**Background**
Line builders who equip car body shops need a floor-mounted, six-axis spot welding robot with an X-type servo gun. They buy direct and expect the arm, gun and cabling as one tested unit. The controller and the weld inverter stand in separate cabinets. The maker builds industrial machinery and expects to sell 1,000 robots a year.

**Goals**
- Payload 165 kg, gun included; reach 2,651 mm from the swivel axis to the wrist centre.
- Static wrist moments of 900 N m about roll and bend, and 450 N m about the tool flange.
- At least 100°/s on the three main axes and 130°/s on the wrist axes.
- No dead sector: the arm swivels ±180°.
- Repeatability ±0.3 mm.
- Weld force 3.5 kN, caps opening 150 mm, and a flat sheet entering 350 mm past the weld point.

**Constraints**
- Arm and gun together weigh at most 1,500 kg, for the hoists in the customers' halls.
- The existing floor plates have eight M20 threads, at (±315, ±265) and (±265, ±315) mm from the swivel axis.
- Tool flange to ISO 9409-1-125-6-M10; electrode caps to ISO 5821, 16 mm.
- The cabinets supply 400 V motors, and 560 V at 1,000 Hz for welding. Cooling water is 14 l/min.
- Three-shift duty among weld spatter, dust and water leaks. Safety to ISO 10218-1.
- Factory cost at most €40,000, without the cabinets.
- Tooling for any one piece may cost at most €25,000. Two fitters with one hoist assemble each robot.

# The design

**What 165 kg at full reach asks**

The payload weighs 1,619 N. When the wrist centre is level with the elbow axis U, it lies 1,250 mm out. Payload and wrist moment then ask 1,619 × 1.25 + 900 = 2,920 N m of U, before the arm's own weight.

The shoulder axis L stands 285 mm ahead of the swivel axis S and 650 mm up. The lower arm is 1,150 mm long and leans 76° forward. The reach is 285 + 1,150 sin 76° + 1,250 = 2,651 mm. At that lean, payload and moment ask L for 1,619 × 2.37 + 900 = 4,740 N m.

**Holding up the shoulder**

One 28 N m motor with a 217:1 reducer at 80% efficiency gives L 28 × 217 × 0.8 = 4,860 N m. The payload alone uses nearly all of that, so the links need help.

- A drive without help would have to be about twice the size.
- A counterweight 600 mm behind the axis would need about 6,100 / (9.81 × 0.6 × sin 76°) = 1,070 kg. That breaks the mass limit.
- A spring balancer gives the same moment for a small part of that mass.

The balancer swings on trunnions 620 mm behind L and pulls a crank pin 240 mm from the axis. Three nested coil springs pull about 13 kN with the arm upright. Over 228 mm of stroke at 56 N/mm they rise to about 26 kN, which gives 6 kN m at full lean. The springs bear about 760 MPa there, so the wire has to be shot-peened and preset. The pin stands out of the arm, with the pull 32 mm from its seat: 26,000 × 32 / 8,950 = 93 MPa in 42CrMo4.

**Six drives from two motor sizes**

S, L and U each have the same 4.5 kW motor; R, B and T each have the same 1.5 kW one. This keeps the bought list short, which serves the cost aim. Cycloidal reducers carry each joint on their own preloaded bearings, as repeatability needs.

| Axis | Ratio | Rated N m | Motor rpm at top speed |
|---|---|---|---|
| S | 203 | 4,550 | 3,720 at 110°/s |
| L | 217 | 4,860 | 3,980 at 110°/s |
| U | 201 | 4,500 | 3,690 at 110°/s |
| R | 134 | 1,020 | 3,910 at 175°/s |
| B | 160 | 1,220 | 4,000 at 150°/s |
| T | 81 | 616 | 3,240 at 240°/s |

The motors stop at 4,000 rpm. R's rotation also turns B's shaft, so the controller must trim B when both run flat out. Peaks are three times the rated torque. S's 13.6 kN m against the payload's 165 × 2.65² = 1,160 kg m² gives 11.7 rad/s², less what the links take.

**Keeping weight off the wrist**

Motors at the wrist would save three long shafts, some 16 kg at 0.7 m, or about 110 N m on U. But three motors of 8.3 kg at 1.25 m add 305 N m. The difference would take nearly all of the 200 N m that U has to spare, so the motors sit behind the elbow. Three concentric shafts run through the forearm, and bevel gears turn the corners in the wrist.

The forearm is aluminium for the same reason. Where its tube is 144 mm outside and 120 mm inside, payload and wrist moment bring 2.17 million N mm / 152,000 mm³ = 14 MPa.

**A full turn with a hard stop**

A dog against one fixed post loses the width of both from the turn. Here the dog pushes a pivoted lever from one post to another, so S stops just past ±180°. A spring centres the lever again. L meets urethane pads on two dogs. U has one steel dog for each end, with its 60 mm shank standing in a bore so that the stud takes no blow.

**Iron where it is stiff, sheet where it only covers**

Welded boxes would avoid patterns, but their fitting and welding would repeat 1,000 times a year. Metal dies for pieces this large would exceed the tooling limit. Sand castings suit both limits better:

- grey iron for the base and balancer shell;
- ductile iron for the turning head, lower arm, elbow casing, bracket and wrist.

They need draft, cores that can be supported and cleaned out, and 4 mm of stock on most milled faces. The lower arm has an 11 mm wall, thicker at hubs and stops. Guards are laser-cut sheet, flat, rolled or bent. Pins and shafts are turned, and gears hobbed and hardened.

L's peak and the balancer together tilt the base with about 21 kN m, taken as 22. Across bolts about 580 mm apart, four a side, that is 9.5 kN a bolt, against an M20's proof load of 238 kN in class 12.9.

**The gun carries its transformer**

With the transformer on the floor, two 500 mm² copper leads would follow about 9.9 m of harness and weigh 89 kg. A 30 kg transformer on the gun needs only 35 mm² supply cores.

A 16 kN actuator works on a 170 mm lever, and the caps lie 666 mm below the pivot: 16 × 170 / 666 = 4.1 kN. The electrode arms stand 263 mm out of their holders, so a 40 mm tube with a 12 mm bore bears 4,100 × 263 / 6,230 = 173 MPa. Soft copper would bend, so the arms are aged chromium-zirconium copper. Laminate under the holders and sleeves round their screws keep both poles off the frame.

**Cables that twist and hoses that may leak**

The motor harness rises through a 98 mm bore on the S axis. Its 645 mm free length twists 180°, or 280° a metre, so the cores lie loose in a sleeve. Weld cores and water stay out of that bore. They roll inside a drum round the base, then climb the arm in clamps. The water unions sit below the weld socket, in a box with an open end.

**Building and servicing it**

The head goes onto the base with its S reducer, then the L drive. The balancer is closed in a press, and a spacer holds back its springs until it is pinned. Lower arm, elbow, forearm and gun follow as hoisted groups, the wrist piece by piece. Harnesses are laid before their clips shut. Each axis has a 6 mm gauge-pin hole for setting its encoder. The S pinion has its own bearing and stays in place when its motor comes off.

**Verdict against the brief**

- **Payload:** to be tested. By estimate L holds 4,730 of 4,860 N m and U 4,300 of 4,500. These margins are thin: before release both need summing from the pieces' masses, and higher ratios if they fail.
- **Reach:** met, 2,651 mm.
- **Wrist moments:** the drives give 1,020, 1,220 and 616 N m. To be tested, because the R reducer is smaller than catalogue units of its torque and must be a special, which its supplier has yet to rate.
- **Speeds:** the gearing gives 110°/s on the main axes and at least 150°/s on the wrist. With full payload this is to be tested, because the motors' torque is rated at 1,500 rpm. At 100°/s and full lean L asks 10 kW of its 4.5 kW motor; the maker's short-time curve must allow it, or the motor must grow.
- **Swivel:** met, ±180°.
- **Repeatability:** to be tested, once the reducers' lost motion is known; one arc minute at S is 0.77 mm at the wrist.
- **Weld force:** met for each weld, 4.1 kN at the actuator's peak. Continuous force is 900 / 0.666 = 1,350 N, so 3.5 kN can stand for 15% of the time and the weld rate needs a heat test.
- **Opening and throat:** met, 187 mm and 412 mm.
- **Mass:** not shown yet. The budget is 1,220 kg; summing the pieces gives nearer 1,350 kg of the 1,500 allowed, without harnesses and grease, still to be weighed.
- **Floor plate, tool flange, caps and voltages:** met, with eight M20 holes at the given places, six M10 on 125 mm, 16 mm caps, 400 V motors and a 560 V transformer.
- **Cooling water:** to be tested; the hoses have a 12 mm bore for the 14 l/min. They lose about 1 bar and the gun 1.5, so the buyer must confirm 2.5 bar.
- **Duty, environment and ISO 10218-1:** to be tested, after the life of reducers, springs and electrode arms and the risk assessment are worked out.
- **Cost and tooling:** not costed; quotes must come in before release. Sand castings, two motor sizes and flat sheet parts serve them.
- **Assembly by two fitters:** to be tested; the hoisted groups serve it.

Three more points stay open. With the lower arm more than 48° back and U folded beyond about 120°, the elbow meets the balancer, so the controller must bar that corner with a safety-rated limit, not yet set. The balancer bracket and the gun's side plates are reamed with their mates and can't be swapped singly, so buyers must be asked about matched spares. The S reducer's bearing also needs its supplier's word for the tilting moment.

design.py (build123d, millimetres) builds the pieces and their assembly, and ends with product, the parts list, where each made piece names the folder of its shop programs. Its other words: bodies: what moves as one, the first standing still; joins: how the copies of a body hold; joints: a tree, each at 0 in the pose drawn; stops: copies that meet at the end of a range; loops: pins that close a linkage; couples: gears, screws, belts and cables; springs: their two ends; cables: drawn only; order: each copy with the way it comes from, and how far; show: about six seconds of the product at work; stands: false if it is held, hung or bolted down; mounted: what a wall, door or bench holds; yearly: how many are made in a year; spec: the ratings, loads, sizes and flows of such a product; drives: what moves each axis; tools: tool points with their payload; harnesses: wires and cables with their ends, holds and runs, cut to length; tolerances: datums, sizes and fits that matter, by piece. Part 1 of 5:

FILE: design.py
"""Six-axis spot welding robot, 165 kg payload and 2,651 mm reach, with an X-type servo gun.

Each link is drawn with x forward, y to the robot's left and z up, for an upright lower arm and a level forearm.
The axes are S (swivel), L (lower arm), U (upper arm), R (roll), B (bend) and T (twist).
"""
import functools
import math
from bisect import bisect
from collections import namedtuple
from itertools import accumulate

from build123d import *


# ---------------------------------------------------------------- How sizes are written
# An outline is a list of corners (u, v) or (u, v, radius). Across X, u and v are y and z; across Y, x and z; across Z, x and y.
# A spot is a Location on a face, with its z pointing out of the metal.
AXES = {"X": ((0, 1, 0), (0, 0, 1), (1, 0, 0)), "Y": ((1, 0, 0), (0, 0, 1), (0, 1, 0)), "Z": ((1, 0, 0), (0, 1, 0), (0, 0, 1))}
PITCH = {3: 0.5, 4: 0.7, 5: 0.8, 6: 1, 8: 1.25, 10: 1.5, 12: 1.75, 16: 2, 20: 2.5, 24: 3}
CLEAR = {3: 3.4, 4: 4.5, 5: 5.5, 6: 6.6, 8: 9, 10: 11, 12: 13.5, 16: 17.5, 20: 22}
HEAD = {3: 5.5, 4: 7, 5: 8.5, 6: 10, 8: 13, 10: 16, 12: 18, 16: 24, 20: 30}  # ISO 4762
Holes = namedtuple("Holes", "spots d depth pitch through reamed pointed", defaults=(0, False, False, False))
Seat = namedtuple("Seat", "spots d depth cored fit", defaults=(0, False))  # a round face or bore; cored: what is open before the cut
Flat = namedtuple("Flat", "spots length width depth")  # an oblong face
Lead = namedtuple("Lead", "spots d depth")  # the cone at the mouth of a bore, over which an O-ring slides in
Turned = namedtuple("Turned", "start outside inside", defaults=((),))  # steps (diameter, to z), or (diameter, diameter, to z) for a cone
Circlip = namedtuple("Circlip", "d groove t slot lug width hole")  # DIN 471 on a shaft, DIN 472 in a bore
Gear = namedtuple("Gear", "module teeth start end")
Key = namedtuple("Key", "shaft width length middle")  # DIN 6885 A, square, on the +x side
Strip = namedtuple("Strip", "axis path start end t")  # bent sheet: the corners of its middle line, and its width along the axis
Shell = namedtuple("Shell", "radius first last start end t windows broken", defaults=(False,))  # rolled sheet: inside radius, angles, z; windows likewise; broken: its rims are deburred
CHAMFER, BACKLASH, STOCK, DRAFT, PRESS, RING_PRESS, GROUND_SLIP = 0.5, 0.16, 4, 2, 0.03, 0.012, 0.03
DRILL_POINT, PAD_RISE, EDGE_BREAK = 118, 2, 0.3
LEAD_ANGLE = 30  # the slimmest that a chamfer mill cuts
ZERO_PIN = 6  # with an axis at zero, a gauge pin passes from one of its links into the other, and its encoder is set
KEY_SUNK = 0.6  # the share of a key that lies in its shaft


def slip(d):
    """A shaft that slides into the bore d; its play is IT9 and IT8 together."""
    return round(d - 0.03 * d ** (1 / 3), 2)


def interference(d):
    """The interference of a bush, or of a hub that is shrunk on; twice what two ground faces scatter."""
    return round(0.0015 * d + 0.006, 2)


def polar(radius, angle, u=0, v=0):
    return u + radius * math.cos(math.radians(angle)), v + radius * math.sin(math.radians(angle))


def point(axis, level, u=0, v=0):
    a, b, c = map(Vector, AXES[axis])
    return a * u + b * v + c * level


def spot(way, level, u=0, v=0):
    along, _, out = map(Vector, AXES[way[1]])
    return Plane(point(way[1], level, u, v), along, out if way[0] == "+" else -out).location


def spots(way, level, *places):
    return [spot(way, level, *place) for place in places or [(0, 0)]]


def circle(d, count, u=0, v=0, first=None):
    return [polar(d / 2, (180 / count if first is None else first) + 360 * k / count, u, v) for k in range(count)]


def grid(us, vs):
    return [(u, v) for u in us for v in vs]


def oblong(u0, u1, v0, v1, radius=0):
    return [(u0, v0, radius), (u1, v0, radius), (u1, v1, radius), (u0, v1, radius)]


def sector(inner, outer, first, last):
    apex = 1 / math.cos(math.radians(last - first) / 2)
    return [corner for radius, a, b in ((outer, first, last), (inner, last, first)) for corner in (polar(radius, a), (*polar(radius * apex, (a + b) / 2), radius), polar(radius, b))]


def wedge(inner, outer, first, last, corner, u=0, v=0):
    return [(*polar(radius, angle, u, v), corner) for radius, angle in ((inner, first), (outer, first), (outer, last), (inner, last))]


def teardrop(radius, length, half, corner):
    """A circle about the origin, drawn out along u to a blunt end."""
    lean = math.asin(radius / math.hypot(length, half)) - math.atan2(half, length)
    back = radius / math.cos(lean) + radius * math.tan(lean)
    return [(-radius, -back, radius), (length, -half, corner), (length, half, corner), (-radius, back, radius)]


def radial(radius, angles, levels):
    return [Rot(0, 0, angle) * spot("+X", radius, 0, z) for angle in angles for z in levels]


def tapped(places, m, depth, through=False, pitch=None):
    return Holes(places, m, depth, pitch or PITCH[m], through)


def clear(places, m, depth):
    return Holes(places, CLEAR[m], depth, through=True)


def reamed(places, d, depth, through=False):
    return Holes(places, d, depth, through=through, reamed=True, pointed=not through)


def clinched(places, m, depth):
    return Holes(places, CLINCH_NUTS[m][0], depth, through=True)


def tooling(way, level, depth, *places):
    """Holes through which a casting is screwed to its fixture"""
    return clear(spots(way, level, *places), 6, depth)


def pattern(face, places):
    return [face * Pos(*place) for place in places]


def sunk(places, depth):
    return [place * Pos(0, 0, -depth) for place in places]


def circlip_groove(d, face, side):
    """Diameter, from and to of the groove on one side of the face that its ring holds."""
    return CIRCLIPS[d].groove, *sorted((face, face + side * CIRCLIPS[d].slot))


def set_screw_hole(hub, shaft, z, m):
    """Opposite the key."""
    return tapped(spots("-X", -hub / 2, (0, z)), m, (hub - shaft) / 2 + 1, True)


def ports(places, depth, through=True):
    """M10 x 1, for grease nipples, plugs and hose fittings."""
    return tapped(places, 10, depth, through, pitch=1)


# ---------------------------------------------------------------- Skeleton
SHOULDER = (285, 650)  # the L axis: ahead of the S axis, above the floor
LOWER_ARM, ELBOW_RISE, FOREARM, WRIST = 1150, 250, 1225, 225
POSE = {"S": -16, "L": -39.2, "U": 0.8, "R": 0, "B": 102.5, "T": 74}
# U is counted from the lower arm; with L at its ends this gives -142.5 to +230 from the level.
TRAVEL = {"S": (-180, 180), "L": (-60, 76), "U": (-66.5, 170), "R": (-205, 205), "B": (-120, 120), "T": (-180, 180)}

# ---------------------------------------------------------------- Motors, reducers, bearings, seals
Motor = namedtuple("Motor", "square flange pilot pcd screw shaft reach key stator brake encoder cap box")
MAIN_MOTOR = Motor(180, 18, 114.3, 200, 12, 35, 60, Key(35, 10, 40, 36), 112, 178, 205, 96, 145)
WRIST_MOTOR = Motor(130, 12, 110, 145, 8, 22, 45, Key(22, 6, 25, 29), 92, 156, 180, 84, 124)
MOTOR_SPIGOT, END_SCREW, SOCKET_SHIFT, BOX_HEIGHT = 4, 8, 15, 14
PLUGS = {"Power plug": (28, 50, 23), "Encoder plug": (21, 42, 17)}  # across, long, thread
POLES = {"Power plug": 6, "Encoder plug": 9}

# A reducer's output face lies at z = 0 and its input at +z. Its two angular-contact bearings carry the joint
Reducer = namedtuple("Reducer", "d pilot face height flange case_bolts case_m out_bolts out_m bore lip ratio dowels zero", defaults=((), ()))
ROLL_BOLTS = [polar(70, 90 * k + side * 9) for k in range(4) for side in (-1, 1)]  # a straight driver passes the knuckle's four sides
BEND_HOLES, R_ZERO, T_ZERO = circle(102, 14), (-88, 0), polar(73, 150)
REDUCERS = {
    "S": Reducer(440, 380, 330, 120, (65, 95), circle(410, 16), 12, circle(250, 12), 16, 150, 12, 35),
    "L": Reducer(378, 320, 270, 120, (65, 95), circle(350, 20), 12, circle(200, 12), 16, 62, 12, 217),
    "U": Reducer(330, 274, 240, 110, (60, 90), circle(304, 16), 12, circle(180, 10), 16, 62, 12, 201),
    "R": Reducer(190, 162, 158, 80, (32, 50), circle(176, 16), 6, ROLL_BOLTS, 8, 70, 22, 67, circle(140, 2, first=45), [R_ZERO]),
    "B": Reducer(222, 180, 124, 65, (30, 45), circle(202, 12), 8, BEND_HOLES[1:7] + BEND_HOLES[8:], 8, 40, 2, 81, BEND_HOLES[::7]),
    "T": Reducer(160, 130, 120, 65, (14, 27), circle(146, 12), 6, circle(56, 8), 10, 22, 8, 81, [polar(42, 0), polar(42, 135)], [(T_ZERO[0], -T_ZERO[1])]),
}
B_SPIGOT, END_WALL = 82, 6
# A round dowel and a diamond pin clock each of the wrist's carriers, and bear what its screws' friction leaves of the drive's peak torque.
# The diamond's lands stand across the line between the two, so that it takes up 0.075 of their distance
CARRIER_DOWEL, DOWEL_SUNK, DIAMOND_LAND, DIAMOND_WIDTH, DOWEL_POSITION = 10, 12, 4, 8, 0.05
ORING_CORD, ORING_SQUEEZE, ORING_AT = {axis: 5.7 if axis in "SLU" else 3 for axis in REDUCERS}, 0.25, 9
ORING_BORE = {axis: round(r.pilot - 2 * (1 - ORING_SQUEEZE) * ORING_CORD[axis], 1) for axis, r in REDUCERS.items()}
ORING_LEAD = {axis: round(0.6 * cord, 1) for axis, cord in ORING_CORD.items()}
BEARINGS = {"6004": (20, 42, 12), "6908": (40, 62, 12), "6011": (55, 90, 18), "6208": (40, 80, 18), "6304": (20, 52, 15), "6820": (100, 125, 13), "6911": (55, 80, 13)}
CIRCLIPS = {row[0]: Circlip(*row) for row in ((15, 14.3, 1, 1.1, 3.6, 2.2, 1.7), (20, 19, 1.2, 1.3, 4, 2.6, 2), (40, 37.5, 1.75, 1.85, 6, 4.4, 2.5), (42, 44.5, 1.75, 1.85, 5.9, 4.1, 2.5),
                                              (45, 42.5, 1.75, 1.85, 6.7, 4.7, 2.5), (52, 55, 2, 2.15, 6.7, 4.7, 2.5), (80, 83.5, 2.5, 2.65, 8.5, 7, 2.5), (90, 93.5, 3, 3.15, 8.6, 7.6, 3))}
SET_SCREWS, CLINCH_NUTS = {4: 6, 6: 8}, {4: (5.4, 7.9, 2), 6: (8.7, 11, 4)}  # length; shank, body and height
SHIM = 1  # a pack of thin shims
WASHERS = {"Sealing ring": (8.2, 14, 1), "Earth washer": (8.4, 16, 1.6), "Pivot washer": (13, 30, 6), "Post washer": (17, 40, 6), "Conical washer": (10.5, 23, 2.5),
           "Lock washer": (6.4, 11, 0.7), "Buffer washer": (13, 80, 4), "Shim pack 20": (20.1, 28, SHIM), "Shim pack 40": (40.1, 50, SHIM)}  # bore, outside, thickness
NEEDLE, INPUT_SEAL, TUBE_SEAL = (20, 26, 16), (60, 90, 8), (110, 130, 12)  # bore, outside, width
SEAL_FLOOR = 22  # under a main motor's face
SEAL_HRC = 55  # of a shaft under an input seal's lip, to DIN 3760
INPUT_GEAR = Turned(10, [(56, 60, 13), (60, 75), (34, 110)], [(35, 60), (9, 75), (15, 110)])  # from the motor's face


def motor_seat(motor, way, level, u=0, v=0, cored=0):
    """Pilot bore and screw holes for a motor."""
    face = spots(way, level, (u, v))
    return [Seat(face, motor.pilot, MOTOR_SPIGOT + 1, cored, True), tapped(spots(way, level, *circle(motor.pcd, 4, u, v)), motor.screw, 1.25 * motor.screw + 5)]


def main_motor_seat(way, level, u, v, faced):
    face = spots(way, level, (u, v))
    return [Seat(sunk(face, -STOCK), faced, STOCK, SHAFT_WAY), *motor_seat(MAIN_MOTOR, way, level, u, v, SHAFT_WAY), Seat(face, INPUT_SEAL[1], SEAL_FLOOR, SHAFT_WAY, True)]


def reducer_seat(axis, way, level, u, v, faced, cored=None):
    """Face, pilot bore, lead-in and screw holes for a reducer's case."""
    r, face = REDUCERS[axis], spots(way, level, (u, v))
    cored = r.pilot - 2 * STOCK - 4 if cored is None else cored
    return [Seat(sunk(face, -STOCK), faced, STOCK, cored), Seat(face, r.pilot, r.height - r.flange[1] + 2, cored, True), Lead(face, r.pilot, ORING_LEAD[axis]),
            tapped(spots(way, level, *[(u + a, v + b) for a, b in r.case_bolts]), r.case_m, 1.5 * r.case_m + 5)]


SHAFT_WAY = 70  # the cored way of a main motor's shaft

# ---------------------------------------------------------------- Cable clamps and clips; their x runs along the cable
WELD_BUNDLE, BASE_BUNDLE, ARM_BUNDLE, HEAD_BUNDLE = 38, 25, 20, 22
CLAMP_WIDTH, CLAMP_BACK, CLAMP_EAR = 30, 8.5, 9.5
CLIP_WIDTH, CLIP_BAND, CLIP_EAR = 20, 3, 12


def clamp_screws(place, bore):
    return [place * Pos(0, side * (bore / 2 + CLAMP_EAR), 0) for side in (-1, 1)]


# ---------------------------------------------------------------- Base
def four_corners(corner):
    half = corner + [(-u, v, r) for u, v, r in corner[::-1]]
    return half + [(-u, -v, r) for u, v, r in half]


FOOT = four_corners([(332, 150, 80), (362, 255, 50), (372, 378, 12), (235, 332, 80)])
FOOT_CROWN = four_corners([(329, 155, 80), (344, 255, 50), (338, 342, 30), (230, 329, 80)])
FOOT_UNDER, FOOT_EDGE, FOOT_TOP, ANCHOR_FACE, ANCHOR_BOLT = 3, 24, 45, 42, 70
DATUM_LUGS = [[(320, -182), (346, -156, 8), (346, -104, 8), (320, -78)], [(-30, 320), (-20, 338, 4), (20, 338, 4), (30, 320)]]  # the foot is pushed against stops on the floor plate with these
FOOT_PAD, FOOT_PADS = 120, grid((-280, 280), (-280, 280))
ANCHORS = [(a * u, b * v) for u, v in ((315, 265), (265, 315)) for a, b in grid((1, -1), (1, -1))]
S_FACE, BASE_CEILING, TUNNEL_CEILING = 170, 140, 100
EYE_BOLTS = spots("+Z", FOOT_TOP, *grid((-210, 210), (-305, 305)))  # the robot is slung from these threads, which lie outside the drum and the weld box
# The pedestal's root bears 51 MPa under the 22 kN m of the L drive's peak; the foot is solid from there to its pads.
PEDESTAL = [(0, 30), (480, 30), (480, FOOT_TOP), (450, FOOT_TOP, 12), (356, S_FACE + 5), (0, S_FACE + 5)]
PEDESTAL_ROOM = [(0, FOOT_UNDER), (380, FOOT_UNDER), (318, BASE_CEILING - STOCK, 12), (100, BASE_CEILING - STOCK), (100, 180), (0, 180)]
FOOT_POCKETS = [wedge(245, 305, a - 16, a + 16, 10) for a in (-90, 0, 90)]
DRUM_RADIUS, CURB_TOP = 328, 68
CURB = [(580, 40), (2 * DRUM_RADIUS, 40), (2 * DRUM_RADIUS, CURB_TOP, 2), (644, CURB_TOP, 4)]
BOX_REAR, BOX_SIDE, BOX_CEILING, BOX_TOP = -485, 150, 275, 305
BOX, BOX_ROOM = oblong(BOX_REAR, -338, -BOX_SIDE, BOX_SIDE, 10), oblong(BOX_REAR + 14, -350, -138, 138, 10)
BOX_WINDOW, SIDE_WINDOW = oblong(-120, 120, 45, 265, 15), oblong(-440, -360, 95, 160, 15)  # the gun's cables cross to the weld box through the second
TUNNEL, TUNNEL_ROOM = oblong(-345, -150, -72, 72), oblong(-370, -130, -58, 58)
S_ZERO, ZERO_RIB = (-322, 0), [(-345, -54), (-300, 0, 40), (-345, 54)]
# The head's dog swings a lever against one stop post or the other, so that S stops 1.5 degrees past each end of its full turn.
# A spring under the lever draws it back to the middle, where the dog meets it side on.
STOP_POST, STOP_POST_TOP, STOP_POSTS = 74, 350, grid([-436], (89, -89))
LEVER_PIVOT, LEVER_SEAT, LEVER_LENGTH, LEVER_END, LEVER_T = (-450, 0), BOX_TOP + 3, 80, 17, 25  # of all the head, only the dog reaches its tip
LEVER_REACH = Vector(*STOP_POSTS[0]) - Vector(*LEVER_PIVOT)
LEVER_SWING = math.degrees(math.atan2(LEVER_REACH.Y, LEVER_REACH.X) - math.asin((STOP_POST / 2 + LEVER_END) / LEVER_REACH.length))
SPRING_PIN, PIN_SUNK, PIN_NECK = Turned(-9, [(6 + PRESS, 0), (6, 11)]), 10, (4, 7, 9)  # the spring's eyes hang in their necks
SPRING_ARM, SPRING_SPAN, LEVER_SPRING = 40, 64, (1.2, 10)  # wire and outside; it pulls 30 N, and 49 N at a post
SPRING_WELL, WELL_FLOOR = [(-427, -40, 6), (-336, -14, 6), (-336, 14, 6), (-427, 40, 6)], LEVER_SEAT - sum(PIN_NECK[1:])
LEVER_PIN, BASE_PIN = spot("-Z", 0, SPRING_ARM), spot("+Z", WELL_FLOOR, LEVER_PIVOT[0] + SPRING_ARM + SPRING_SPAN)
STOP_LEVER = oblong(-LEVER_END, LEVER_LENGTH + LEVER_END, -LEVER_END, LEVER_END, LEVER_END)
STOP_LEVER_CUTS = [reamed(spots("+Z", LEVER_T), 20, LEVER_T, True), reamed([LEVER_PIN], 6, PIN_SUNK)]
LEVER_SCREW = Turned(-36.5, [(16, -14.5), (slip(20), LEVER_T + 0.5), (30, LEVER_T + 14.5)])
LEVER_FACE, LEVER_SOCKET = spots("+Z", LEVER_SEAT, LEVER_PIVOT), -LEVER_SCREW.outside[0][1]
PLATE_SCREWS = grid((-135, 135), (40, 160, 280))
DRUM_SCREWS = radial(DRUM_RADIUS, (20, 70, 120, -20, -70, -120), [54])
WELD_BOX_SCREWS = spots("+Y", BOX_SIDE, *grid((-440, -370), (45, 189)))
BASE_CLIP = spot("-Z", TUNNEL_CEILING - 8, -235, 31)
LOOP_CLIP = Rot(0, 0, 100) * spot("+Z", FOOT_TOP, 245, 0) * Rot(0, 0, -90)
TUBE_SCREWS = circle(128, 4)
BASE_CUTS = [
    Seat(spots("-Z", -STOCK, *FOOT_PADS), FOOT_PAD + 6, STOCK),
    Seat(spots("-Z", BASE_CEILING - STOCK), 284, STOCK, 100), clear(spots("-Z", BASE_CEILING, *REDUCERS["S"].out_bolts), 16, 36),
    tapped(spots("-Z", BASE_CEILING, *TUBE_SCREWS), 6, 14), tapped([BASE_CLIP], 6, 11), Lead(spots("-Z", BASE_CEILING), TUBE_SEAL[0], 2),
    Seat(sunk(LEVER_FACE, -STOCK), 50, STOCK), Seat(LEVER_FACE, 20, LEVER_SOCKET, 0, True), tapped(sunk(LEVER_FACE, LEVER_SOCKET), 16, 21, True), tapped(EYE_BOLTS, 20, FOOT_TOP - FOOT_UNDER, True),
    Seat(spots("+Z", S_FACE + 5), REDUCERS["S"].face, 5, 100, True), Seat(spots("+Z", S_FACE), TUBE_SEAL[0], 31, 100, True),
    Seat(spots("+Z", FOOT_TOP, *ANCHORS), 40, FOOT_TOP - ANCHOR_FACE), clear(spots("+Z", ANCHOR_FACE, *ANCHORS), 20, ANCHOR_FACE),
    tapped(spots("-X", BOX_REAR, *PLATE_SCREWS), 6, 11)]
BASE_TOOLING = [tooling("+Z", FOOT_TOP, FOOT_TOP, *grid((-300, 300), (-205, 205)))]
EARTH_SCREW = spot("-Y", -BOX_SIDE, -440, 100)  # takes the cell's earth lead, on a face kept free of paint
BOX_EARTH = spot("-X", BOX_ROOM[1][0], 0, 200)  # takes the connector plate's earth strap, on a face kept free of paint
BASE_JIG = [tapped([EARTH_SCREW], 8, 12, True), tapped([LOOP_CLIP], 6, 11), tapped(DRUM_SCREWS, 6, 12), tapped([BOX_EARTH], 6, 14), tapped(WELD_BOX_SCREWS, 6, 12, True),
            reamed(spots("+Z", BOX_TOP - 8, S_ZERO), ZERO_PIN, 12), reamed([BASE_PIN], 6, PIN_SUNK)]
CABLE_TUBE = Turned(-8, [(146, 0), (slip(TUBE_SEAL[0]), 211), (slip(TUBE_SEAL[0]), 105, 218)], [(104, 98, -3), (98, 215), (98, 102, 218)])
TUBE_GROOVE = (105.5, 20, 24)  # for an O-ring 105 x 3
CABLE_TUBE_CUTS = [clear(spots("-Z", -8, *TUBE_SCREWS), 6, 8)]

DRUM_FOOT, DRUM_TOP, GUARD_T = 46, 306, 2
SEAM_SCREWS = radial(DRUM_RADIUS, (-1.8, 1.8), (90, 180, 280))
DRUMS = {"left": Shell(DRUM_RADIUS, 0.2, 166, DRUM_FOOT, DRUM_TOP, GUARD_T, [(134, 152, 72, 170)]), "right": Shell(DRUM_RADIUS, -166, -0.2, DRUM_FOOT, DRUM_TOP, GUARD_T, [])}
DRUM_CUTS = {side: [clear(sunk([s for s in DRUM_SCREWS if s.position.Y * sign > 0], -GUARD_T), 6, 3), clinched(sunk([s for s in SEAM_SCREWS if s.position.Y * sign > 0], -GUARD_T), 4, 2.5)]
             for side, sign in (("left", 1), ("right", -1))}
SEAM_STRIP = Shell(DRUM_RADIUS + GUARD_T, -3.2, 3.2, DRUM_FOOT, DRUM_TOP, 3, [])
SEAM_STRIP_CUTS = [clear(sunk(SEAM_SCREWS, -5), 4, 4)]

# The connector plate lies across X, with x = 0 on the base
CONNECTOR_PLATE, PLATE_T = oblong(-148, 148, 25, 295, 8), 3
# Heavy-duty sockets of sizes 24 B and 10 B, by the pitch of their screws; the second stands upright
SOCKETS = {"Power socket": (130, spot("-X", -PLATE_T, -45, 70)), "Encoder socket": (83, spot("-X", -PLATE_T, 58, 100) * Rot(0, 0, 90))}
SOCKET_FLANGE, SOCKET_HOOD, SOCKET_WINDOW = (13, 46, 4), (-9, 42, 5), (-17, 36, 3)  # length beyond the pitch, width, corner radius
SOCKET_T, SOCKET_HEIGHT, SOCKET_INSERT = 5, 28, 12
RoundSocket = namedtuple("RoundSocket", "flange pitch m barrel height back depth")
WELD_SOCKET, GUN_SOCKET, ROUND_SOCKET_T = RoundSocket(63.5, 49.2, 4, 57.15, 26, 50, 40), RoundSocket(28, 22.6, 3, 23, 20, 20, 12), 3  # MIL-DTL-5015 size 36; M23
GUN_SOCKETS = {"Gun power socket": spot("-X", -PLATE_T, 104, 105), "Gun signal socket": spot("-X", -PLATE_T, 104, 148)}
BOARD_AT, BOARD, BOARD_SCREWS, STANDOFF = (0, 215), (180, 80, 1.6), grid((-84, 84), (-34, 34)) + grid((-40, 0, 40), [-14]), 10
CELL_AT, CELL_PEGS = (-60, 22), (10.4, 27.4)  # the cell holder, and its pegs from there
BOARD_CUTS = [Holes(spots("+Z", BOARD[2], *BOARD_SCREWS, *[(CELL_AT[0] + peg, CELL_AT[1]) for peg in CELL_PEGS]), 3.2, BOARD[2])]
# One earth screw takes the lead from the power socket's frame, the other the strap to the base. Their faces, and those under the sockets and standoffs, are kept free of paint
CONNECTOR_EARTHS = spots("+X", 0, (-50, 130), (-106, 160))
STANDOFF_HOLE = [tapped(spots("+Z", STANDOFF), 3, 6)]


def socket_outline(pitch, size, place=spot("+X", 0)):
    """As seen along X."""
    beyond, width, corner = size
    return [(at.position.Y, at.position.Z, corner) for at in pattern(place, oblong(-(pitch + beyond) / 2, (pitch + beyond) / 2, -width / 2, width / 2))]


def socket_screws(pitch, across=32):
    return grid((-pitch / 2, pitch / 2), (-across / 2, across / 2))


def flange_screws(socket, place):
    return pattern(place, socket_screws(socket.pitch, socket.pitch))


CONNECTOR_WINDOWS = [socket_outline(pitch, SOCKET_WINDOW, at) for pitch, at in SOCKETS.values()]
CONNECTOR_PLATE_CUTS = [
    clear(spots("+X", 0, *PLATE_SCREWS), 6, PLATE_T), tapped(CONNECTOR_EARTHS, 6, PLATE_T, True),
    clinched([s for pitch, at in SOCKETS.values() for s in pattern(at, socket_screws(pitch))], 4, PLATE_T),
    Holes(list(GUN_SOCKETS.values()), GUN_SOCKET.back + 0.5, PLATE_T, through=True), tapped([s for at in GUN_SOCKETS.values() for s in flange_screws(GUN_SOCKET, at)], GUN_SOCKET.m, PLATE_T, True),
    tapped(spots("+X", 0, *[(BOARD_AT[0] + a, BOARD_AT[1] + b) for a, b in BOARD_SCREWS]), 3, PLATE_T, True)]
WELD_BOX = Strip("X", [(BOX_SIDE + 1, 202), (BOX_SIDE + 1, 175), (241, 175), (241, 59), (BOX_SIDE + 1, 59), (BOX_SIDE + 1, 32)], -472, -230, GUARD_T)
WELD_BOX_TRIM = [(-300, 140), (-300, 158), (-238, 234), (-238, 250), (-200, 250), (-200, 140)]  # its top and floor follow the drum
WELD_BOX_NOTCH = oblong(-340, -200, 0, 50)  # round the base's foot
WELD_BOX_CUTS = [clear(sunk(WELD_BOX_SCREWS, -GUARD_T), 6, GUARD_T)]
# The water has unions of its own, under the sealed socket, and a leak runs out of the box's open end
WELD_PLATE, WELD_SOCKET_AT = oblong(BOX_SIDE + 1, 242, 58, 176, 4), spot("-X", -PLATE_T, 196, 139)
UNIONS, PLATE_EARTH = spots("-X", -PLATE_T, (188, 78), (222, 78)), spot("+X", 0, 162, 72)  # the earth screw's face is kept free of paint
WELD_PLATE_CUTS = [clinched(flange_screws(WELD_SOCKET, WELD_SOCKET_AT), WELD_SOCKET.m, PLATE_T), Holes([WELD_SOCKET_AT], WELD_SOCKET.back + 1, PLATE_T, through=True),
                   Holes(UNIONS, 16.5, PLATE_T, through=True), tapped([PLATE_EARTH], 6, PLATE_T, True)]
GALLERY = 9  # the bore of the water's unions and fittings, and of the gun's manifold
PIPE_THREAD = (16.662, 1.337)  # ISO 228 G 3/8
WATER_UNION, UNION_NUT = Turned(-36, [(12.5, -14), (16, 0), (21, 22)], [(GALLERY, 10), (PIPE_THREAD[0], 22)]), 5

# ---------------------------------------------------------------- Turning head
S_CASE = S_FACE + REDUCERS["S"].flange[1]
TABLE_UNDER, TABLE_TOP, HUMP_TOP = 312, 335, 357
TABLE = [(0, S_CASE - STOCK), (440, S_CASE - STOCK), (446, TABLE_UNDER, 6), (672, TABLE_UNDER), (668, TABLE_TOP, 6), (456, TABLE_TOP, 8), (430, HUMP_TOP, 10), (0, HUMP_TOP)]
GEAR_ROOM = [(0, S_CASE - STOCK), (372, S_CASE - STOCK), (366, 334, 12), (104, 334), (104, HUMP_TOP + 1), (0, HUMP_TOP + 1)]
S_WHEEL_TEETH, S_PINION_TEETH = Gear(2.5, 116, 8, 33), Gear(2.5, 20, 130, 159)
S_MOTOR, S_MOTOR_FACE = (0, 2.5 * (116 + 20) / 2), 455
MOTOR_TOWER, S_MOTOR_PAD = oblong(-98, 98, 72, 268, 34), oblong(-88, 88, 81, 259, 34)
S_BEARING, BEARING_WAY = 99, 84  # the pinion's own bearing, from the motor's face, and the cored way that it comes in by
TOWER_WAY = [(0, 290), (SHAFT_WAY, 290), (SHAFT_WAY, 400), (BEARING_WAY, 400), (BEARING_WAY, 460), (0, 460)]
TOWER_ROOM, TOWER_LEVELS = oblong(-80, 80, S_MOTOR[1] - 80, S_MOTOR[1] + 80, 60), (359, 422)  # the corners stay thick enough to feed the motor's pad in the mould
WEB_RIGHT, WEB_LEFT, L_MOTOR_FACE = 10, 60, 85
L_FACE = WEB_RIGHT - REDUCERS["L"].flange[1]
SHOULDER_DISH = [(0, WEB_RIGHT - STOCK), (384, WEB_RIGHT - STOCK), (392, 14), (500, 14, 6), (500, WEB_LEFT, 8), (398, WEB_LEFT, 10), (376, 88, 16), (326, 97, 10),
                 (306, 125, 6), (276, 125, 5), (266, L_MOTOR_FACE + STOCK, 5), (0, L_MOTOR_FACE + STOCK)]
SHOULDER_ROOM = [(0, 0), (312, 0), (309, 56, 8), (SHAFT_WAY, 56), (SHAFT_WAY, 100), (0, 100)]
TRUNNION = (SHOULDER[0] - 620, SHOULDER[1])
WEB = [(160, 330), (160, 770), (70, 770), (25, 704, 70), (-190, 710, 300), (-400, 730, 62), (-408, 610, 62), (-252, 455, 90), (-243, 330)]
WEB_RECESS = [(-185, 370, 10), (20, 370, 10), (20, 662, 40), (-185, 668, 70)]
WEB_WINDOW = [(-80, HUMP_TOP, 24), (148, HUMP_TOP), (148, 480, 60), (-80, 500, 60)]
TRUNNION_BOSS = [(40, WEB_RIGHT - STOCK), (112, WEB_RIGHT - STOCK), (116, 30), (112, WEB_LEFT + 2 * STOCK), (40, WEB_LEFT + 2 * STOCK)]
# The shoulder stands on a closed box, which flares into the table and runs out into the dish; a saddle under the reducer carries it on to the front dog.
# At the S drive's peak its walls bear 75 MPa, and its corners 125.
PILLAR_ROWS = [  # level, right, left, rear on the right, rear on the left, front, corner radius
    (328, -116, 130, 100, 112, 326, 60), (366, -84, 111, 131, 140, 322, 40), (404, -68, 105, 138, 148, 323, 32), (442, -57, 104, 134, 150, 340, 30),
    (480, -42, 103, 112, 150, 370, 28), (518, -20, 102, 82, 154, 398, 24), (570, 19, 101, 42, 176, 410, 14)]
SADDLE, SADDLE_SPAN = [(198, WEB_LEFT - 20), (198, -48), (243, -48, 12), (247, WEB_LEFT - 20)], (-92, -50)
PILLAR_ROOM, PILLAR_SIDES, PILLAR_CORE = [(168, 350, 20), (294, 350, 20), (294, 424, 20), (228, 430, 60), (168, 458, 20)], (-42, 82), oblong(196, 256, 368, 412, 20)
REDUCER_ROOM = [(0, -130), (416, -130), (408, WEB_RIGHT + 1, 8), (0, WEB_RIGHT + 1)]
SHOULDER_LUGS = [[(515, 640), (562, 602, 10), (540, 530, 60), (492, 478, 10), (450, 510)], [(315, 880), (325, 932, 8), (378, 928, 8), (392, 860)], [(95, 790), (62, 800, 6), (45, 765, 6), (75, 740)]]
SWIVEL_DOG, LIFTING_PAD = [(300, -55), (396, -22, 10), (396, 22, 10), (300, 55)], oblong(290, 345, 30, 105, 10)
LIFTING_SCREWS = spots("+X", 345, (50, 375), (85, 375))  # for the shipping bracket
STOP_PAD, STOP_PLATE, STOP_THREAD = (50, 70, 15), 3, 15  # its screw is set with thread lock and bears on the steel plate, deep under the urethane's face
# A lug on the lower arm meets a pad on one of two dogs, 1.5 degrees past each end of L's travel
L_STOP_RADIUS, L_DOGS, L_DOG_END, L_ZERO = 225, [(-52, -29), (141, 164)], -57, (230, 67.5)
L_STOPS = [Pos(SHOULDER[0], 0, SHOULDER[1]) * Rot(0, -angle, 0) * spot(way, 0, L_STOP_RADIUS, -22) for way, angle in (("+Z", L_DOGS[0][1]), ("-Z", L_DOGS[1][0]))]
RIM_STEP = [(*polar(333, 8), 0), (*polar(352, 27), 330), (*polar(333, 46), 4), (*polar(215, 40), 0), (*polar(215, 8), 0)]
BALANCER_Y = -152
BRACKET_FACE = 2 * BALANCER_Y - WEB_RIGHT
BRACKET_PAD, BRACKET_SCREWS = oblong(-150, 110, BRACKET_FACE - STOCK, -272, 12), grid((-120, -55, 15, 80), [360])
BRACKET_DOWELS = grid((-125, 85), [392])  # they take the balancer's pull of 26 kN off the screws
TRUNNION_SCREWS = circle(78, 4)
HATCH = oblong(-40, 40, 291, 311, 9)
TABLE_COVER_SPAN, TABLE_COVER_RADII, TABLE_COVER_SCREWS = (60, 119), (288, 328), [polar(320, a) for a in (66, 82, 98, 114)]
TABLE_COVER = sector(*TABLE_COVER_RADII, *TABLE_COVER_SPAN)
TABLE_COVER_CUTS = [clear(spots("+Z", PLATE_T, *TABLE_COVER_SCREWS), 6, PLATE_T)]
RISER_SLOT = [(*polar(240, 122), 20), (*polar(305, 130), 20), (*polar(312, 160), 20), (*polar(245, 160), 20)]  # the welding harness rises here
STOP_HOLES = [polar(230, a, *SHOULDER) for a in range(-15, 151, 15)]  # for the optional dogs that shorten the travel of L, which aren't fitted
DISH_BOSS, LUG_SCREW = spot("+Y", 104, *polar(176, 88, *SHOULDER)), spot("+Y", WEB_LEFT - 10, 350, 912)  # for a lamp's and a limit switch's brackets
L_GREASE, S_GREASE = spots("+Y", L_MOTOR_FACE, *circle(226, 2, *SHOULDER)), spots("+Z", HUMP_TOP, (95, -90), (-125, -45))
HEAD_CLIPS = {"left": spot("+Z", HUMP_TOP + 50, 152, 140) * Rot(0, 0, 80), "right": spot("+Z", HUMP_TOP + 50, -35, -170) * Rot(0, 0, -90),
              "rear": Rot(0, 0, 208) * spot("+Z", TABLE_TOP + 18, 255, 0) * Rot(0, 0, -90), "loop": Rot(0, 0, 105) * spot("-Z", TABLE_UNDER, 240, 0) * Rot(0, 0, -90)}
CLIP_POSTS = [HEAD_CLIPS[name] for name in ("left", "right", "rear")]
HEAD_CUTS = [
    *reducer_seat("S", "-Z", S_CASE, 0, 0, 460), Seat(spots("-Z", 334), TUBE_SEAL[1], 14, 104, True), Seat(spots("-Z", 348), 114, 10, 104), tapped([HEAD_CLIPS["loop"]], 6, 11),
    *main_motor_seat("+Z", S_MOTOR_FACE, *S_MOTOR, 0)[1:], Seat(spots("+Z", S_MOTOR_FACE, S_MOTOR), BEARINGS["6911"][1], S_BEARING + BEARINGS["6911"][2], SHAFT_WAY, True),
    *reducer_seat("L", "-Y", WEB_RIGHT, *SHOULDER, 391), Seat(spots("-Y", WEB_RIGHT - STOCK, TRUNNION), 124, STOCK), Seat(spots("-Y", WEB_RIGHT, TRUNNION), 50, 59, 40, True),
    Flat(spots("-Y", BRACKET_FACE - STOCK, (-20, 381)), 280, 90, STOCK), tapped(spots("-Y", BRACKET_FACE, *BRACKET_SCREWS), 16, 28),
    *main_motor_seat("+Y", L_MOTOR_FACE, *SHOULDER, 252), Seat(spots("+Y", WEB_LEFT + 2 * STOCK, TRUNNION), 124, STOCK),
    tapped(spots("+Y", WEB_LEFT + STOCK, *[(TRUNNION[0] + u, TRUNNION[1] + v) for u, v in TRUNNION_SCREWS]), 8, 17),
    tapped(spots("+Y", WEB_LEFT, *STOP_HOLES), 16, 24), ports(L_GREASE, 30)]
HEAD_TOOLING = [tooling("+Z", TABLE_TOP, TABLE_TOP - TABLE_UNDER, *[polar(318, a) for a in (53, 124, 225, 325)])]
HEAD_PAD_CUT = [Flat(spots("+Z", S_MOTOR_FACE + STOCK, S_MOTOR), 180, 180, STOCK)]
HEAD_JIG = [Holes(spots("-Y", BRACKET_FACE, *BRACKET_DOWELS), 16, 24, reamed=True, pointed=True), ports(S_GREASE, 24), tapped([*CLIP_POSTS, *spots("+Z", TABLE_TOP, *TABLE_COVER_SCREWS)], 6, 11),
            tapped(LIFTING_SCREWS, 16, 30), tapped(L_STOPS, 8, STOP_THREAD), tapped([DISH_BOSS, LUG_SCREW], 8, 12), reamed(spots("+Z", TABLE_TOP, S_ZERO), ZERO_PIN, TABLE_TOP - TABLE_UNDER, True),
            reamed(spots("+Y", WEB_LEFT, polar(*L_ZERO, *SHOULDER)), ZERO_PIN, WEB_LEFT - WEB_RIGHT - STOCK, True)]

S_WHEEL_AT = REDUCERS["S"].height + 1
S_HUB = Turned(20, [(149.9, S_WHEEL_AT), (slip(124), 127)], [(114, 127)])  # the S reducer's hollow input
S_HUB_SCREWS = circle(137, 8)
S_HUB_HOLES = [tapped(spots("+Z", S_WHEEL_AT, *S_HUB_SCREWS), 6, 13)]
S_WHEEL = Turned(0, [(160, 8), (295, 33)], [(124, 14), (250, 33)])
S_WHEEL_CUTS = [clear(spots("+Z", 14, *S_HUB_SCREWS), 6, 14)]
S_PINION_RUNOUT = (42, S_BEARING + BEARINGS["6911"][2], S_PINION_TEETH.start)
# The pinion stands on its own bearing, under the motor's keyed shaft, and stays in the head when the motor is lifted off
S_PINION = Turned(10, [(56, 60, 13), (60, S_BEARING), (55, S_PINION_RUNOUT[1]), (54.9, S_PINION_TEETH.end)], [(35 + GROUND_SLIP, MAIN_MOTOR.reach + 0.2), (0, S_PINION_TEETH.end)])

# ---------------------------------------------------------------- Balancer; x runs from its trunnions to the crank pin
CRANK = 240  # the pin's distance behind the L axis
SHELL_MOUTH, SHELL_BOSS, SHELL_END = 305, 159, -275
SHELL = [(0, SHELL_END), (76, SHELL_END), (160, SHELL_END + 2, 120), (304, -245, 40), (304, SHELL_MOUTH + STOCK), (0, SHELL_MOUTH + STOCK)]
SHELL_ROOM = [(0, -300), (60, -300), (60, -263), (72, -263), (84, -267), (158, -266, 110), (290, -239, 33), (290, SHELL_MOUTH - 46, 10), (246, SHELL_MOUTH - 30, 6), (246, SHELL_MOUTH + 15), (0, SHELL_MOUTH + 15)]
SHELL_BOSSES = [(0, 126), (84, 126, 6), (100, 140), (92, SHELL_BOSS + STOCK), (0, SHELL_BOSS + STOCK)]
SHELL_RIB, SHELL_RIB_TAPER = [(50, 138), (62, 160, 8), (122, 152, 14), (149, 20), (140, 20)], [(-11, 10), (11, 10), (7, 170), (-7, 170)]
COVER_SCREWS = circle(274, 8)
TRUNNION_BUSH, BUSH_GROOVE = Turned(-25, [(56 + interference(56), 0), (70, 2.8)], [(50, 2.8)]), (52, -13, -9)
SHELL_CUTS = [Seat(spots("+X", SHELL_MOUTH + STOCK), 310, STOCK, 246), Seat(spots("+X", SHELL_MOUTH), 252, 8, 246, True), tapped(spots("+X", SHELL_MOUTH, *COVER_SCREWS), 10, 25),
              *[cut for way, side in (("+Y", 1), ("-Y", -1)) for cut in (Seat(spots(way, side * (SHELL_BOSS + STOCK)), 104, STOCK), Seat(spots(way, side * SHELL_BOSS), 56, 28, 0, True))]]
SHELL_TOOLING = [tooling("-X", SHELL_END, 28, *circle(190, 4))]
VENT_PLUG = Turned(-3, [(70, 0), (60, 12), (64, 58, 17)], [(4, 0), (48, 17)])
# Wire, outside, active coils and free length; the middle one is wound left-handed. Together they pull 13 kN upright and 26 kN at full lean
# They then bear 760 MPa with the coil's curvature, and with their ends ground each keeps 58 mm or more to solid, where EN 13906 asks for 41
SPRINGS = {"Outer spring": (22, 240, 8.5, 770), "Middle spring": (17, 188, 11, 760), "Inner spring": (14, 146, 13, 680)}
SPRING_WIRE = "54SiCr6, 1600 MPa"  # hardened and tempered; each spring is shot-peened, and then preset by pressing it solid
COVER_SPIGOT, SPRING_STEP = 4, 7  # on piston and cover, each spring stands on the step that centres the next larger
SPRING_SEATS = [(outside - 2 * wire - 2, k * SPRING_STEP) for k, (wire, outside, *_) in enumerate(SPRINGS.values())]
ROD_BUSH, EYE_BUSH, ROD_WIPER = (50, 55, 30), (45, 50, 50), (50, 62, 7)
COVER_T, COVER_HUB, GUIDE_END, GUIDE_MOUTH = 18, -60, -250, -13  # with the arm upright, the eye dips into the cover
BALANCER_COVER = Turned(COVER_HUB, [(96, -COVER_SPIGOT - len(SPRINGS) * SPRING_STEP), *((d, -COVER_SPIGOT - rise) for d, rise in SPRING_SEATS[::-1]), (slip(252), 0), (295, COVER_T)],
                        [(70, GUIDE_MOUTH), (ROD_WIPER[1], GUIDE_MOUTH + ROD_WIPER[2]), (80, COVER_T)])
BALANCER_COVER_CUTS = [clear(spots("+Z", COVER_T, *COVER_SCREWS), 10, COVER_T)]
ROD_BUSHES = (GUIDE_MOUTH - ROD_BUSH[2], GUIDE_END)
GUIDE_TUBE = Turned(GUIDE_END, [(72, BALANCER_COVER.start - 1), (70.08, GUIDE_MOUTH)], [(ROD_BUSH[1], GUIDE_END + ROD_BUSH[2]), (52, ROD_BUSHES[0]), (ROD_BUSH[1], GUIDE_MOUTH)])
EYE_SHANK, DRAWBAR_LENGTH, EYE_THREAD = 78, 525, (27, 2)
DRAWBAR = Turned(-10, [(slip(36), 0), (slip(50), DRAWBAR_LENGTH), (24, DRAWBAR_LENGTH + 2 * EYE_THREAD[1]), (EYE_THREAD[0], DRAWBAR_LENGTH + 31)])
DRAWBAR_CUTS = [tapped(spots("-Z", -10), 20, 37)]
PISTON = Turned(-22, [(80, 240, -8), (240, 0), *((d, rise + SPRING_STEP) for d, rise in SPRING_SEATS)], [(22, -10), (36, -1), (54, len(SPRINGS) * SPRING_STEP)])
ROD_EYE, EYE_WIDTH = [(-EYE_SHANK, -26), (-42, -26, 20), (-24, -41, 30), (41, -41, 40), (41, 41, 40), (-24, 41, 30), (-42, 26, 20), (-EYE_SHANK, 26)], 50
ROD_EYE_CUTS = [Seat(spots("+Y", EYE_WIDTH / 2), EYE_BUSH[1], EYE_WIDTH, 0, True), tapped(spots("-X", -EYE_SHANK), EYE_THREAD[0], 36, pitch=EYE_THREAD[1])]
ROD_EYE_LOCK = tapped(spots("+Z", 26, (-60, 0)), 6, 27 - EYE_THREAD[0] / 2, True)
# The crank pin is pressed into the lower arm, and a screw draws its collar home; a circlip keeps the eye on it
CRANK_SEAT, CRANK_COLLAR = 52, 6
LUG_FACE, CRANK_RING = BALANCER_Y - EYE_WIDTH / 2 - 1 - CRANK_COLLAR, CRANK_COLLAR + EYE_WIDTH + 2
CRANK_PIN = Turned(-CRANK_SEAT, [(EYE_BUSH[0] + interference(EYE_BUSH[0]), 0), (66, CRANK_COLLAR), (EYE_BUSH[0] - GROUND_SLIP, CRANK_RING + 6)])
CRANK_PIN_CUTS, CRANK_GROOVE = [tapped(spots("-Z", -CRANK_SEAT), 16, 34)], circlip_groove(EYE_BUSH[0], CRANK_RING, 1)
# The trunnions' journals are hardened and ground. Grease goes from a nipple along each pin and across it into the bush's groove, and leaves under a dust ring round the bush's flange
TRUNNION_JOURNAL, TRUNNION_OUTLET, DUST_RING = (-81, -52), -68, (70, 3.55)
TRUNNION_PIN, TRUNNION_GREASE = Turned(TRUNNION_JOURNAL[0], [(50 - 2 * GROUND_SLIP, 0), (98, 10)]), spot("+Z", 10)
TRUNNION_PIN_CUTS = [clear(spots("+Z", 10, *TRUNNION_SCREWS), 8, 10), Holes([TRUNNION_GREASE], 9, 12 - TRUNNION_OUTLET, pointed=True), ports([TRUNNION_GREASE], 8, False)]
TRUNNION_PIN_JIG = [Holes(spots("+Y", 25, (0, TRUNNION_OUTLET)), 5, 50, through=True)]

# The bracket carries the right trunnion; y = 0 is its face on the head
BRACKET = [(-175, 338, 15), (130, 338, 30), (238, 440, 20), (150, 512, 20), (70, 440, 60), (-100, 440, 80), (-305, 750, 60), (-425, 660, 60)]
BRACKET_T, BRACKET_BOSS = 30, 54
BRACKET_CLAMP = spot("-Y", -BRACKET_T, 170, 455) * Rot(0, 0, 50)
BRACKET_CLIPS = {"weld": spot("-Y", -BRACKET_T, -90, 390), "motor": spot("+Z", 440, -10, STOCK) * Rot(DRAFT, 0, 0) * Pos(0, -19, 0) * Rot(0, 0, -65)}
BRACKET_CUTS = [Flat(spots("+Y", STOCK, (-10, 376)), 480, 84, STOCK), Seat(spots("+Y", STOCK, TRUNNION), 112, STOCK, 36),
                Seat(spots("-Y", -BRACKET_BOSS - STOCK, TRUNNION), 124, STOCK), Seat(spots("-Y", -BRACKET_BOSS, TRUNNION), 50, BRACKET_BOSS, 36, True),
                tapped(spots("-Y", -BRACKET_BOSS, *[(TRUNNION[0] + u, TRUNNION[1] + v) for u, v in TRUNNION_SCREWS]), 8, 17),
                Holes(spots("+Y", 0, *BRACKET_DOWELS), 16, BRACKET_T, through=True, reamed=True), Seat(spots("-Y", -BRACKET_T, *BRACKET_SCREWS), 32, 2), clear(spots("-Y", -BRACKET_T + 2, *BRACKET_SCREWS), 16, BRACKET_T - 2),
                tapped([*clamp_screws(BRACKET_CLAMP, WELD_BUNDLE), BRACKET_CLIPS["weld"]], 6, 13)]
BRACKET_TOOLING = [tooling("+Y", STOCK, BRACKET_T + STOCK, (-260, 555), (112, 445))]
BRACKET_JIG = [tapped([BRACKET_CLIPS["motor"]], 6, 11)]

# ---------------------------------------------------------------- Lower arm; its origin lies on the L axis
ARM_PARTING, ARM_WALL = -255, 11
ARM_ROWS = [(z, back, front, right, left, 5, ARM_PARTING) for z, back, front, right, left in (
    (20, -110, 170, -288, -96), (130, -108, 190, -290, -92), (260, -106, 198, -294, -90), (450, -110, 176, -303, -100), (650, -119, 152, -316, -122),
    (790, -125, 138, -324, -140), (880, -117, 126, -327, -188), (980, -114, 116, -328, -214), (1090, -114, 112, -328, -218))]
U_CASE = -120
U_FACE = U_CASE - REDUCERS["U"].flange[1]
HUB_FLOOR, HUB_MIDDLE = 28, 10  # under the screws, and inside their circle
SHOULDER_HUB = [(0, L_FACE + 5), (358, L_FACE + 5, 14), (368, ARM_PARTING), (358, -302, 12), (0, -302)]
SHOULDER_CUP = [(0, L_FACE - HUB_MIDDLE), (158, L_FACE - HUB_MIDDLE, 6), (166, L_FACE - HUB_FLOOR - 2), (318, L_FACE - HUB_FLOOR - 2, 16), (328, -306), (0, -306)]
ELBOW_HUB = [(0, U_FACE + 5), (342, U_FACE + 5, 10), (346, ARM_PARTING), (336, -338, 12), (0, -338)]
ELBOW_CUP = [(0, U_FACE - HUB_MIDDLE), (138, U_FACE - HUB_MIDDLE, 6), (146, U_FACE - HUB_FLOOR - 2), (300, U_FACE - HUB_FLOOR - 2, 16), (306, -342), (0, -342)]
CRANK_LUG = [(-150, -85), (-CRANK - 49, -38, 42), (-CRANK - 49, 38, 42), (-150, 85)]
LUG_BACK, LUG_FRONT = -265, -223
CRANK_BOSS = [(30, LUG_FRONT), (84, LUG_FRONT), (80, LUG_FACE + STOCK), (35, LUG_FACE + STOCK)]
ARM_CLAMPS = [spot("-Y", y, 0, z) * Rot(0, 0, 90) for y, z in ((-335, 340), (-350, 600), (-350, 850))]
ARM_CLIPS = [spot("-Y", -160, 27, 132) * Rot(0, 0, 90), spot("-Y", -254, 27, LOWER_ARM - 118) * Rot(0, 0, 90)]
ARM_BOSSES = [(10, 320, -82, 40), (20, 705, -119, 46)]  # x, z, face, diameter
ARM_GUSSET = [(75, 262, 6), (150, 250, 6), (150, 330, 6)]
ARM_STOP, ARM_STOP_BED, ARM_STOP_ROOT, ARM_STOP_END = wedge(196, 256, 52, 76, 8), wedge(170, 290, 43, 86, 12), -120, 4  # the lug, and the thick wall under it
U_ZERO, U_ZERO_FACE = -176, -170
ELBOW_STOP_FACE, ELBOW_STOP = 130, (-240, 945)
BUFFER_BED = [(-125, 840), (-92, 905, 30), (-92, 1060), (-125, 1060)]  # the back wall thickens inward where the elbow's buffer lands
ARM_CUTS = [
    Seat(spots("+Y", L_FACE + 5), REDUCERS["L"].face, 5, 0, True), Seat(spots("+Y", U_FACE + 5, (0, LOWER_ARM)), REDUCERS["U"].face, 5, 0, True),
    Seat(spots("+Y", LUG_FACE + STOCK, (-CRANK, 0)), 86, STOCK), Seat(spots("+Y", LUG_FACE, (-CRANK, 0)), EYE_BUSH[0], CRANK_SEAT + 2, 0, True),
    *[cut for axis, face, z in (("L", L_FACE, 0), ("U", U_FACE, LOWER_ARM)) for heads in [spots("-Y", face - HUB_FLOOR, *[(u, v + z) for u, v in REDUCERS[axis].out_bolts])]
      for cut in (Seat(sunk(heads, -2), 28, 2), clear(heads, 16, HUB_FLOOR))],
    Seat(spots("-Y", LUG_BACK, (-CRANK, 0)), 28, 10), clear(spots("-Y", LUG_BACK + 10, (-CRANK, 0)), 16, 31),
    Flat([at * Rot(0, 0, 90) for at in sunk(ARM_CLAMPS, -STOCK)], 100, 50, STOCK), tapped([s for c in ARM_CLAMPS for s in clamp_screws(c, WELD_BUNDLE)], 6, 13)]
ARM_TOOLING = [tooling("+Y", face + 5, HUB_FLOOR + 9, *circle(d, 4, 0, z)) for face, d, z in ((L_FACE, 286, 0), (U_FACE, 262, LOWER_ARM))]
ARM_JIG = [tapped(ARM_CLIPS, 6, 11), tapped(spots("+X", ELBOW_STOP_FACE, ELBOW_STOP), 8, STOP_THREAD), tapped([spot("+Y", y, x, z) for x, z, y, _ in ARM_BOSSES], 10, 10),
           reamed([spot("+Y", ARM_STOP_END, *polar(*L_ZERO)), spot("+Y", U_ZERO_FACE, 0, LOWER_ARM + U_ZERO)], ZERO_PIN, 12)]

# ---------------------------------------------------------------- Elbow casing; its origin lies on the U axis
U_MOTOR_FACE, WRIST_MOTOR_FACE, CASING_FRONT = -50, 165, 310
ELBOW_DISH = [(0, U_CASE - STOCK), (372, U_CASE - STOCK), (378, -80, 14), (290, -66, 20), (250, U_MOTOR_FACE - PAD_RISE), (224, U_MOTOR_FACE - PAD_RISE), (222, U_MOTOR_FACE + STOCK),
              (0, U_MOTOR_FACE + STOCK)]
ELBOW_ROOM = [(0, -130), (266, -130), (264, -96), (180, -79, 10), (SHAFT_WAY, -79), (SHAFT_WAY, -40), (0, -40)]
GEARBOX_ROWS = [(x, -half, half, low, high, (n, 3), ELBOW_RISE) for x, half, low, high, n in (
    (WRIST_MOTOR_FACE - STOCK, 150, 112, 458, 9), (220, 156, 98, 462, 7), (270, 158, 94, 460, 5), (CASING_FRONT + STOCK, 156, 94, 456, 4))]
GEARBOX_RIBS, RIB_TOP = [oblong(x - 11, x + 11, -96, 96, 8) for x in (236, 280)], 470  # they carry the user's valves and brackets
HOOD = [(130, -125, 14), (178, -110, 30), (300, 130, 10), (175, 170), (130, 100, 20)]
HOOD_POCKET = [(120, -108), (168, -96, 10), (258, 84, 8), (176, 84, 10), (160, 116, 6), (144, 84), (120, 84)]
HOOD_LEFT, GEARBOX_RELIEF, T_MOTOR_PAD = 112, oblong(-170, 170, 90, 313), oblong(-62, 102, 188, 330, 12)
CASING_NECK, NECK_LEFT = [(-60, 170), (150, 0), (290, 120), (290, 250), (175, 250)], -84
WHEEL_TEETH = Gear(2.5, 80, 0, 20)
PINION_TEETH = {"B": Gear(2.5, 40, 69, 91), "R": Gear(2.5, 40, 104, 126)}
MOTOR_ANGLES = {"R": 62, "B": 118}  # about the forearm, from the left
WRIST_MOTORS = {**{axis: polar(2.5 * (80 + 40) / 2, angle, 0, ELBOW_RISE) for axis, angle in MOTOR_ANGLES.items()}, "T": (0, ELBOW_RISE)}
WHEEL_ROOM = [(0, 150), (100, 150), (100, 185), (214, 185, 10), (214, 320), (0, 320)]
SUMP = [(-96, 108, 20), (92, 108, 20), (116, 240, 60), (116, 370), (-116, 370), (-116, 240, 60)]
GEARBOX_POCKET, POCKET_ENDS = [(60, 132, 10), (95, 132, 20), (139, 205, 60), (135, 400, 16), (60, 400, 10)], (190, 276)  # the left wall carries least
PINION_ROOM = [(0, 150), (100, 150), (100, 185), (114, 185, 4), (114, 296, 4), (0, 296)]
FOREARM_SCREWS = [polar(135, a) for a in (90, *range(150, 391, 30))]
FOREARM_PILOT = 222
U_GREASE, GEARBOX_GREASE = spots("+Y", U_MOTOR_FACE, *circle(204, 2)), spots("-X", WRIST_MOTOR_FACE, (88, ELBOW_RISE + 35), (88, ELBOW_RISE - 35))
HOOD_RIGHT = U_CASE + 2
# Two like dogs stop U just past each end of its travel. The first meets the pad on the lower arm's front, and carries the outrigger with both harnesses.
# The second wears a urethane buffer, which a washer keeps on, and meets the lower arm's back
DOG_AT, BUFFER_AT, OUTRIGGER_FACE, OUTRIGGER_T = (247, 86), (127, 229), -355, 6
DOG, DOG_BOSS, DOG_SOCKET, DOG_FACE = 60, 96, 60, -200  # each shank stands in a bore, which takes the blow; the stud only keeps it in
DOG_SEATS, DOG_ROOT = spots("-Y", DOG_FACE, DOG_AT, BUFFER_AT), -90
BUFFER_WEB, BUFFER_WEB_FACE = oblong(BUFFER_AT[0], 185, BUFFER_AT[1] - 40, BUFFER_AT[1] + 40), -146  # it backs the second dog's boss against the gearbox
ELBOW_DOG = Turned(OUTRIGGER_FACE + OUTRIGGER_T - DOG_FACE, [(DOG, -CHAMFER), (DOG, slip(DOG), 0), (slip(DOG), DOG_SOCKET), (19.6, DOG_SOCKET + 6), (24, DOG_SOCKET + 32)])
ELBOW_DOG_CUTS = [tapped(spots("-Z", ELBOW_DOG.start), 12, 24), Holes(spots("+X", DOG / 2, (0, -96)), 16, DOG, through=True)]  # the second takes a tommy bar
BUFFER = (DOG, 90, -ELBOW_DOG.start)  # bore, outside, length; 90 Shore A
OUTRIGGER = [(238, 12, 8), (264, 12, 8), (282, 86, 40), (266, 120, 20), (190, 120, 8), (190, 96, 8)]
OUTRIGGER_CLIPS = {"weld": spot("-Y", OUTRIGGER_FACE, 250, 25) * Rot(0, 0, 15), "motor": spot("-Y", OUTRIGGER_FACE, 202, 108) * Rot(0, 0, 30)}
OUTRIGGER_CUTS = [clear(spots("-Y", OUTRIGGER_FACE, DOG_AT), 12, OUTRIGGER_T), tapped(list(OUTRIGGER_CLIPS.values()), 6, OUTRIGGER_T, True)]
CASING_CLIP = spot("-Y", -166, 250, ELBOW_RISE)  # it leads the harness over the second dog's boss
CASING_CUTS = [
    *reducer_seat("U", "-Y", U_CASE, 0, 0, 384), *main_motor_seat("+Y", U_MOTOR_FACE, 0, 0, 225), ports(U_GREASE, 37),
    Seat(sunk(DOG_SEATS, -STOCK), DOG_BOSS + 4, STOCK), Seat(DOG_SEATS, DOG, DOG_SOCKET, DOG - 3 * STOCK, True),
    Flat(spots("+X", CASING_FRONT + STOCK, (0, 275)), 330, 380, STOCK), Seat(spots("+X", CASING_FRONT, (0, ELBOW_RISE)), FOREARM_PILOT, 8, 214, True),
    tapped(spots("+X", CASING_FRONT, *[(u, v + ELBOW_RISE) for u, v in FOREARM_SCREWS]), 12, 22),
    Flat(spots("-X", WRIST_MOTOR_FACE - STOCK, (0, 390)), 320, 156, STOCK),
    Seat(spots("-X", WRIST_MOTOR_FACE, *WRIST_MOTORS.values()), WRIST_MOTOR.pilot, 21, 100, True)]
CASING_PAD_CUT = [Flat(spots("-X", WRIST_MOTOR_FACE - STOCK, (20, 260)), 170, 150, STOCK)]
HOOD_BOSS, HOOD_BOSSES = (20, 214, 199), grid((-20, 70), [-20])  # across, root and face; inside the hood, they give the drill and the fixture's screws a square seat
RIM_BOSS, RIM_BOSS_AT, NECK_HOLE = (18, -90, -70), polar(172, 157.5), (118, 168)  # likewise on the dish's rim, behind the U motor; the neck is square as cast
CASING_TOOLING = [tooling("-X", HOOD_BOSS[2], 30, *HOOD_BOSSES), tooling("+Y", RIM_BOSS[2], RIM_BOSS[2] - U_CASE + STOCK, RIM_BOSS_AT), tooling("+Y", NECK_LEFT, NECK_LEFT - HOOD_RIGHT, NECK_HOLE)]
CASING_JIG = [tapped(sunk(DOG_SEATS, DOG_SOCKET), 24, 37), reamed(spots("-Y", U_CASE, (0, U_ZERO)), ZERO_PIN, 46, True),
              tapped([CASING_CLIP], 6, 11), *[motor_seat(WRIST_MOTOR, "-X", WRIST_MOTOR_FACE, *at)[1] for at in WRIST_MOTORS.values()], ports(GEARBOX_GREASE, 21)]

# ---------------------------------------------------------------- Forearm and its shafts; z runs along it from the U axis
FLANGE_FRONT, FLANGE_SLOPE, R_CASE, SLEEVE_RADIUS = 332, 7, 990, 155
FLANGE_SEAT = (246, 320, FLANGE_FRONT, FLANGE_FRONT + 8)  # diameters and levels of the cut under the screws' heads
R_FACE = R_CASE + REDUCERS["R"].flange[1]
FOREARM_BODY = [(0, 300), (230, 300), (2 * SLEEVE_RADIUS, CASING_FRONT - STOCK), (2 * SLEEVE_RADIUS, FLANGE_FRONT + 2),
                (166, FLANGE_FRONT + 2 + 72 * math.tan(math.radians(FLANGE_SLOPE)), 4), (144, 440, 100), (138, 868, 10), (186, 884, 12), (190, R_CASE + STOCK), (0, R_CASE + STOCK)]
R_WALL, R_SEAL = (922, 936), 928  # a wall and a seal keep the R reducer's grease out of the forearm
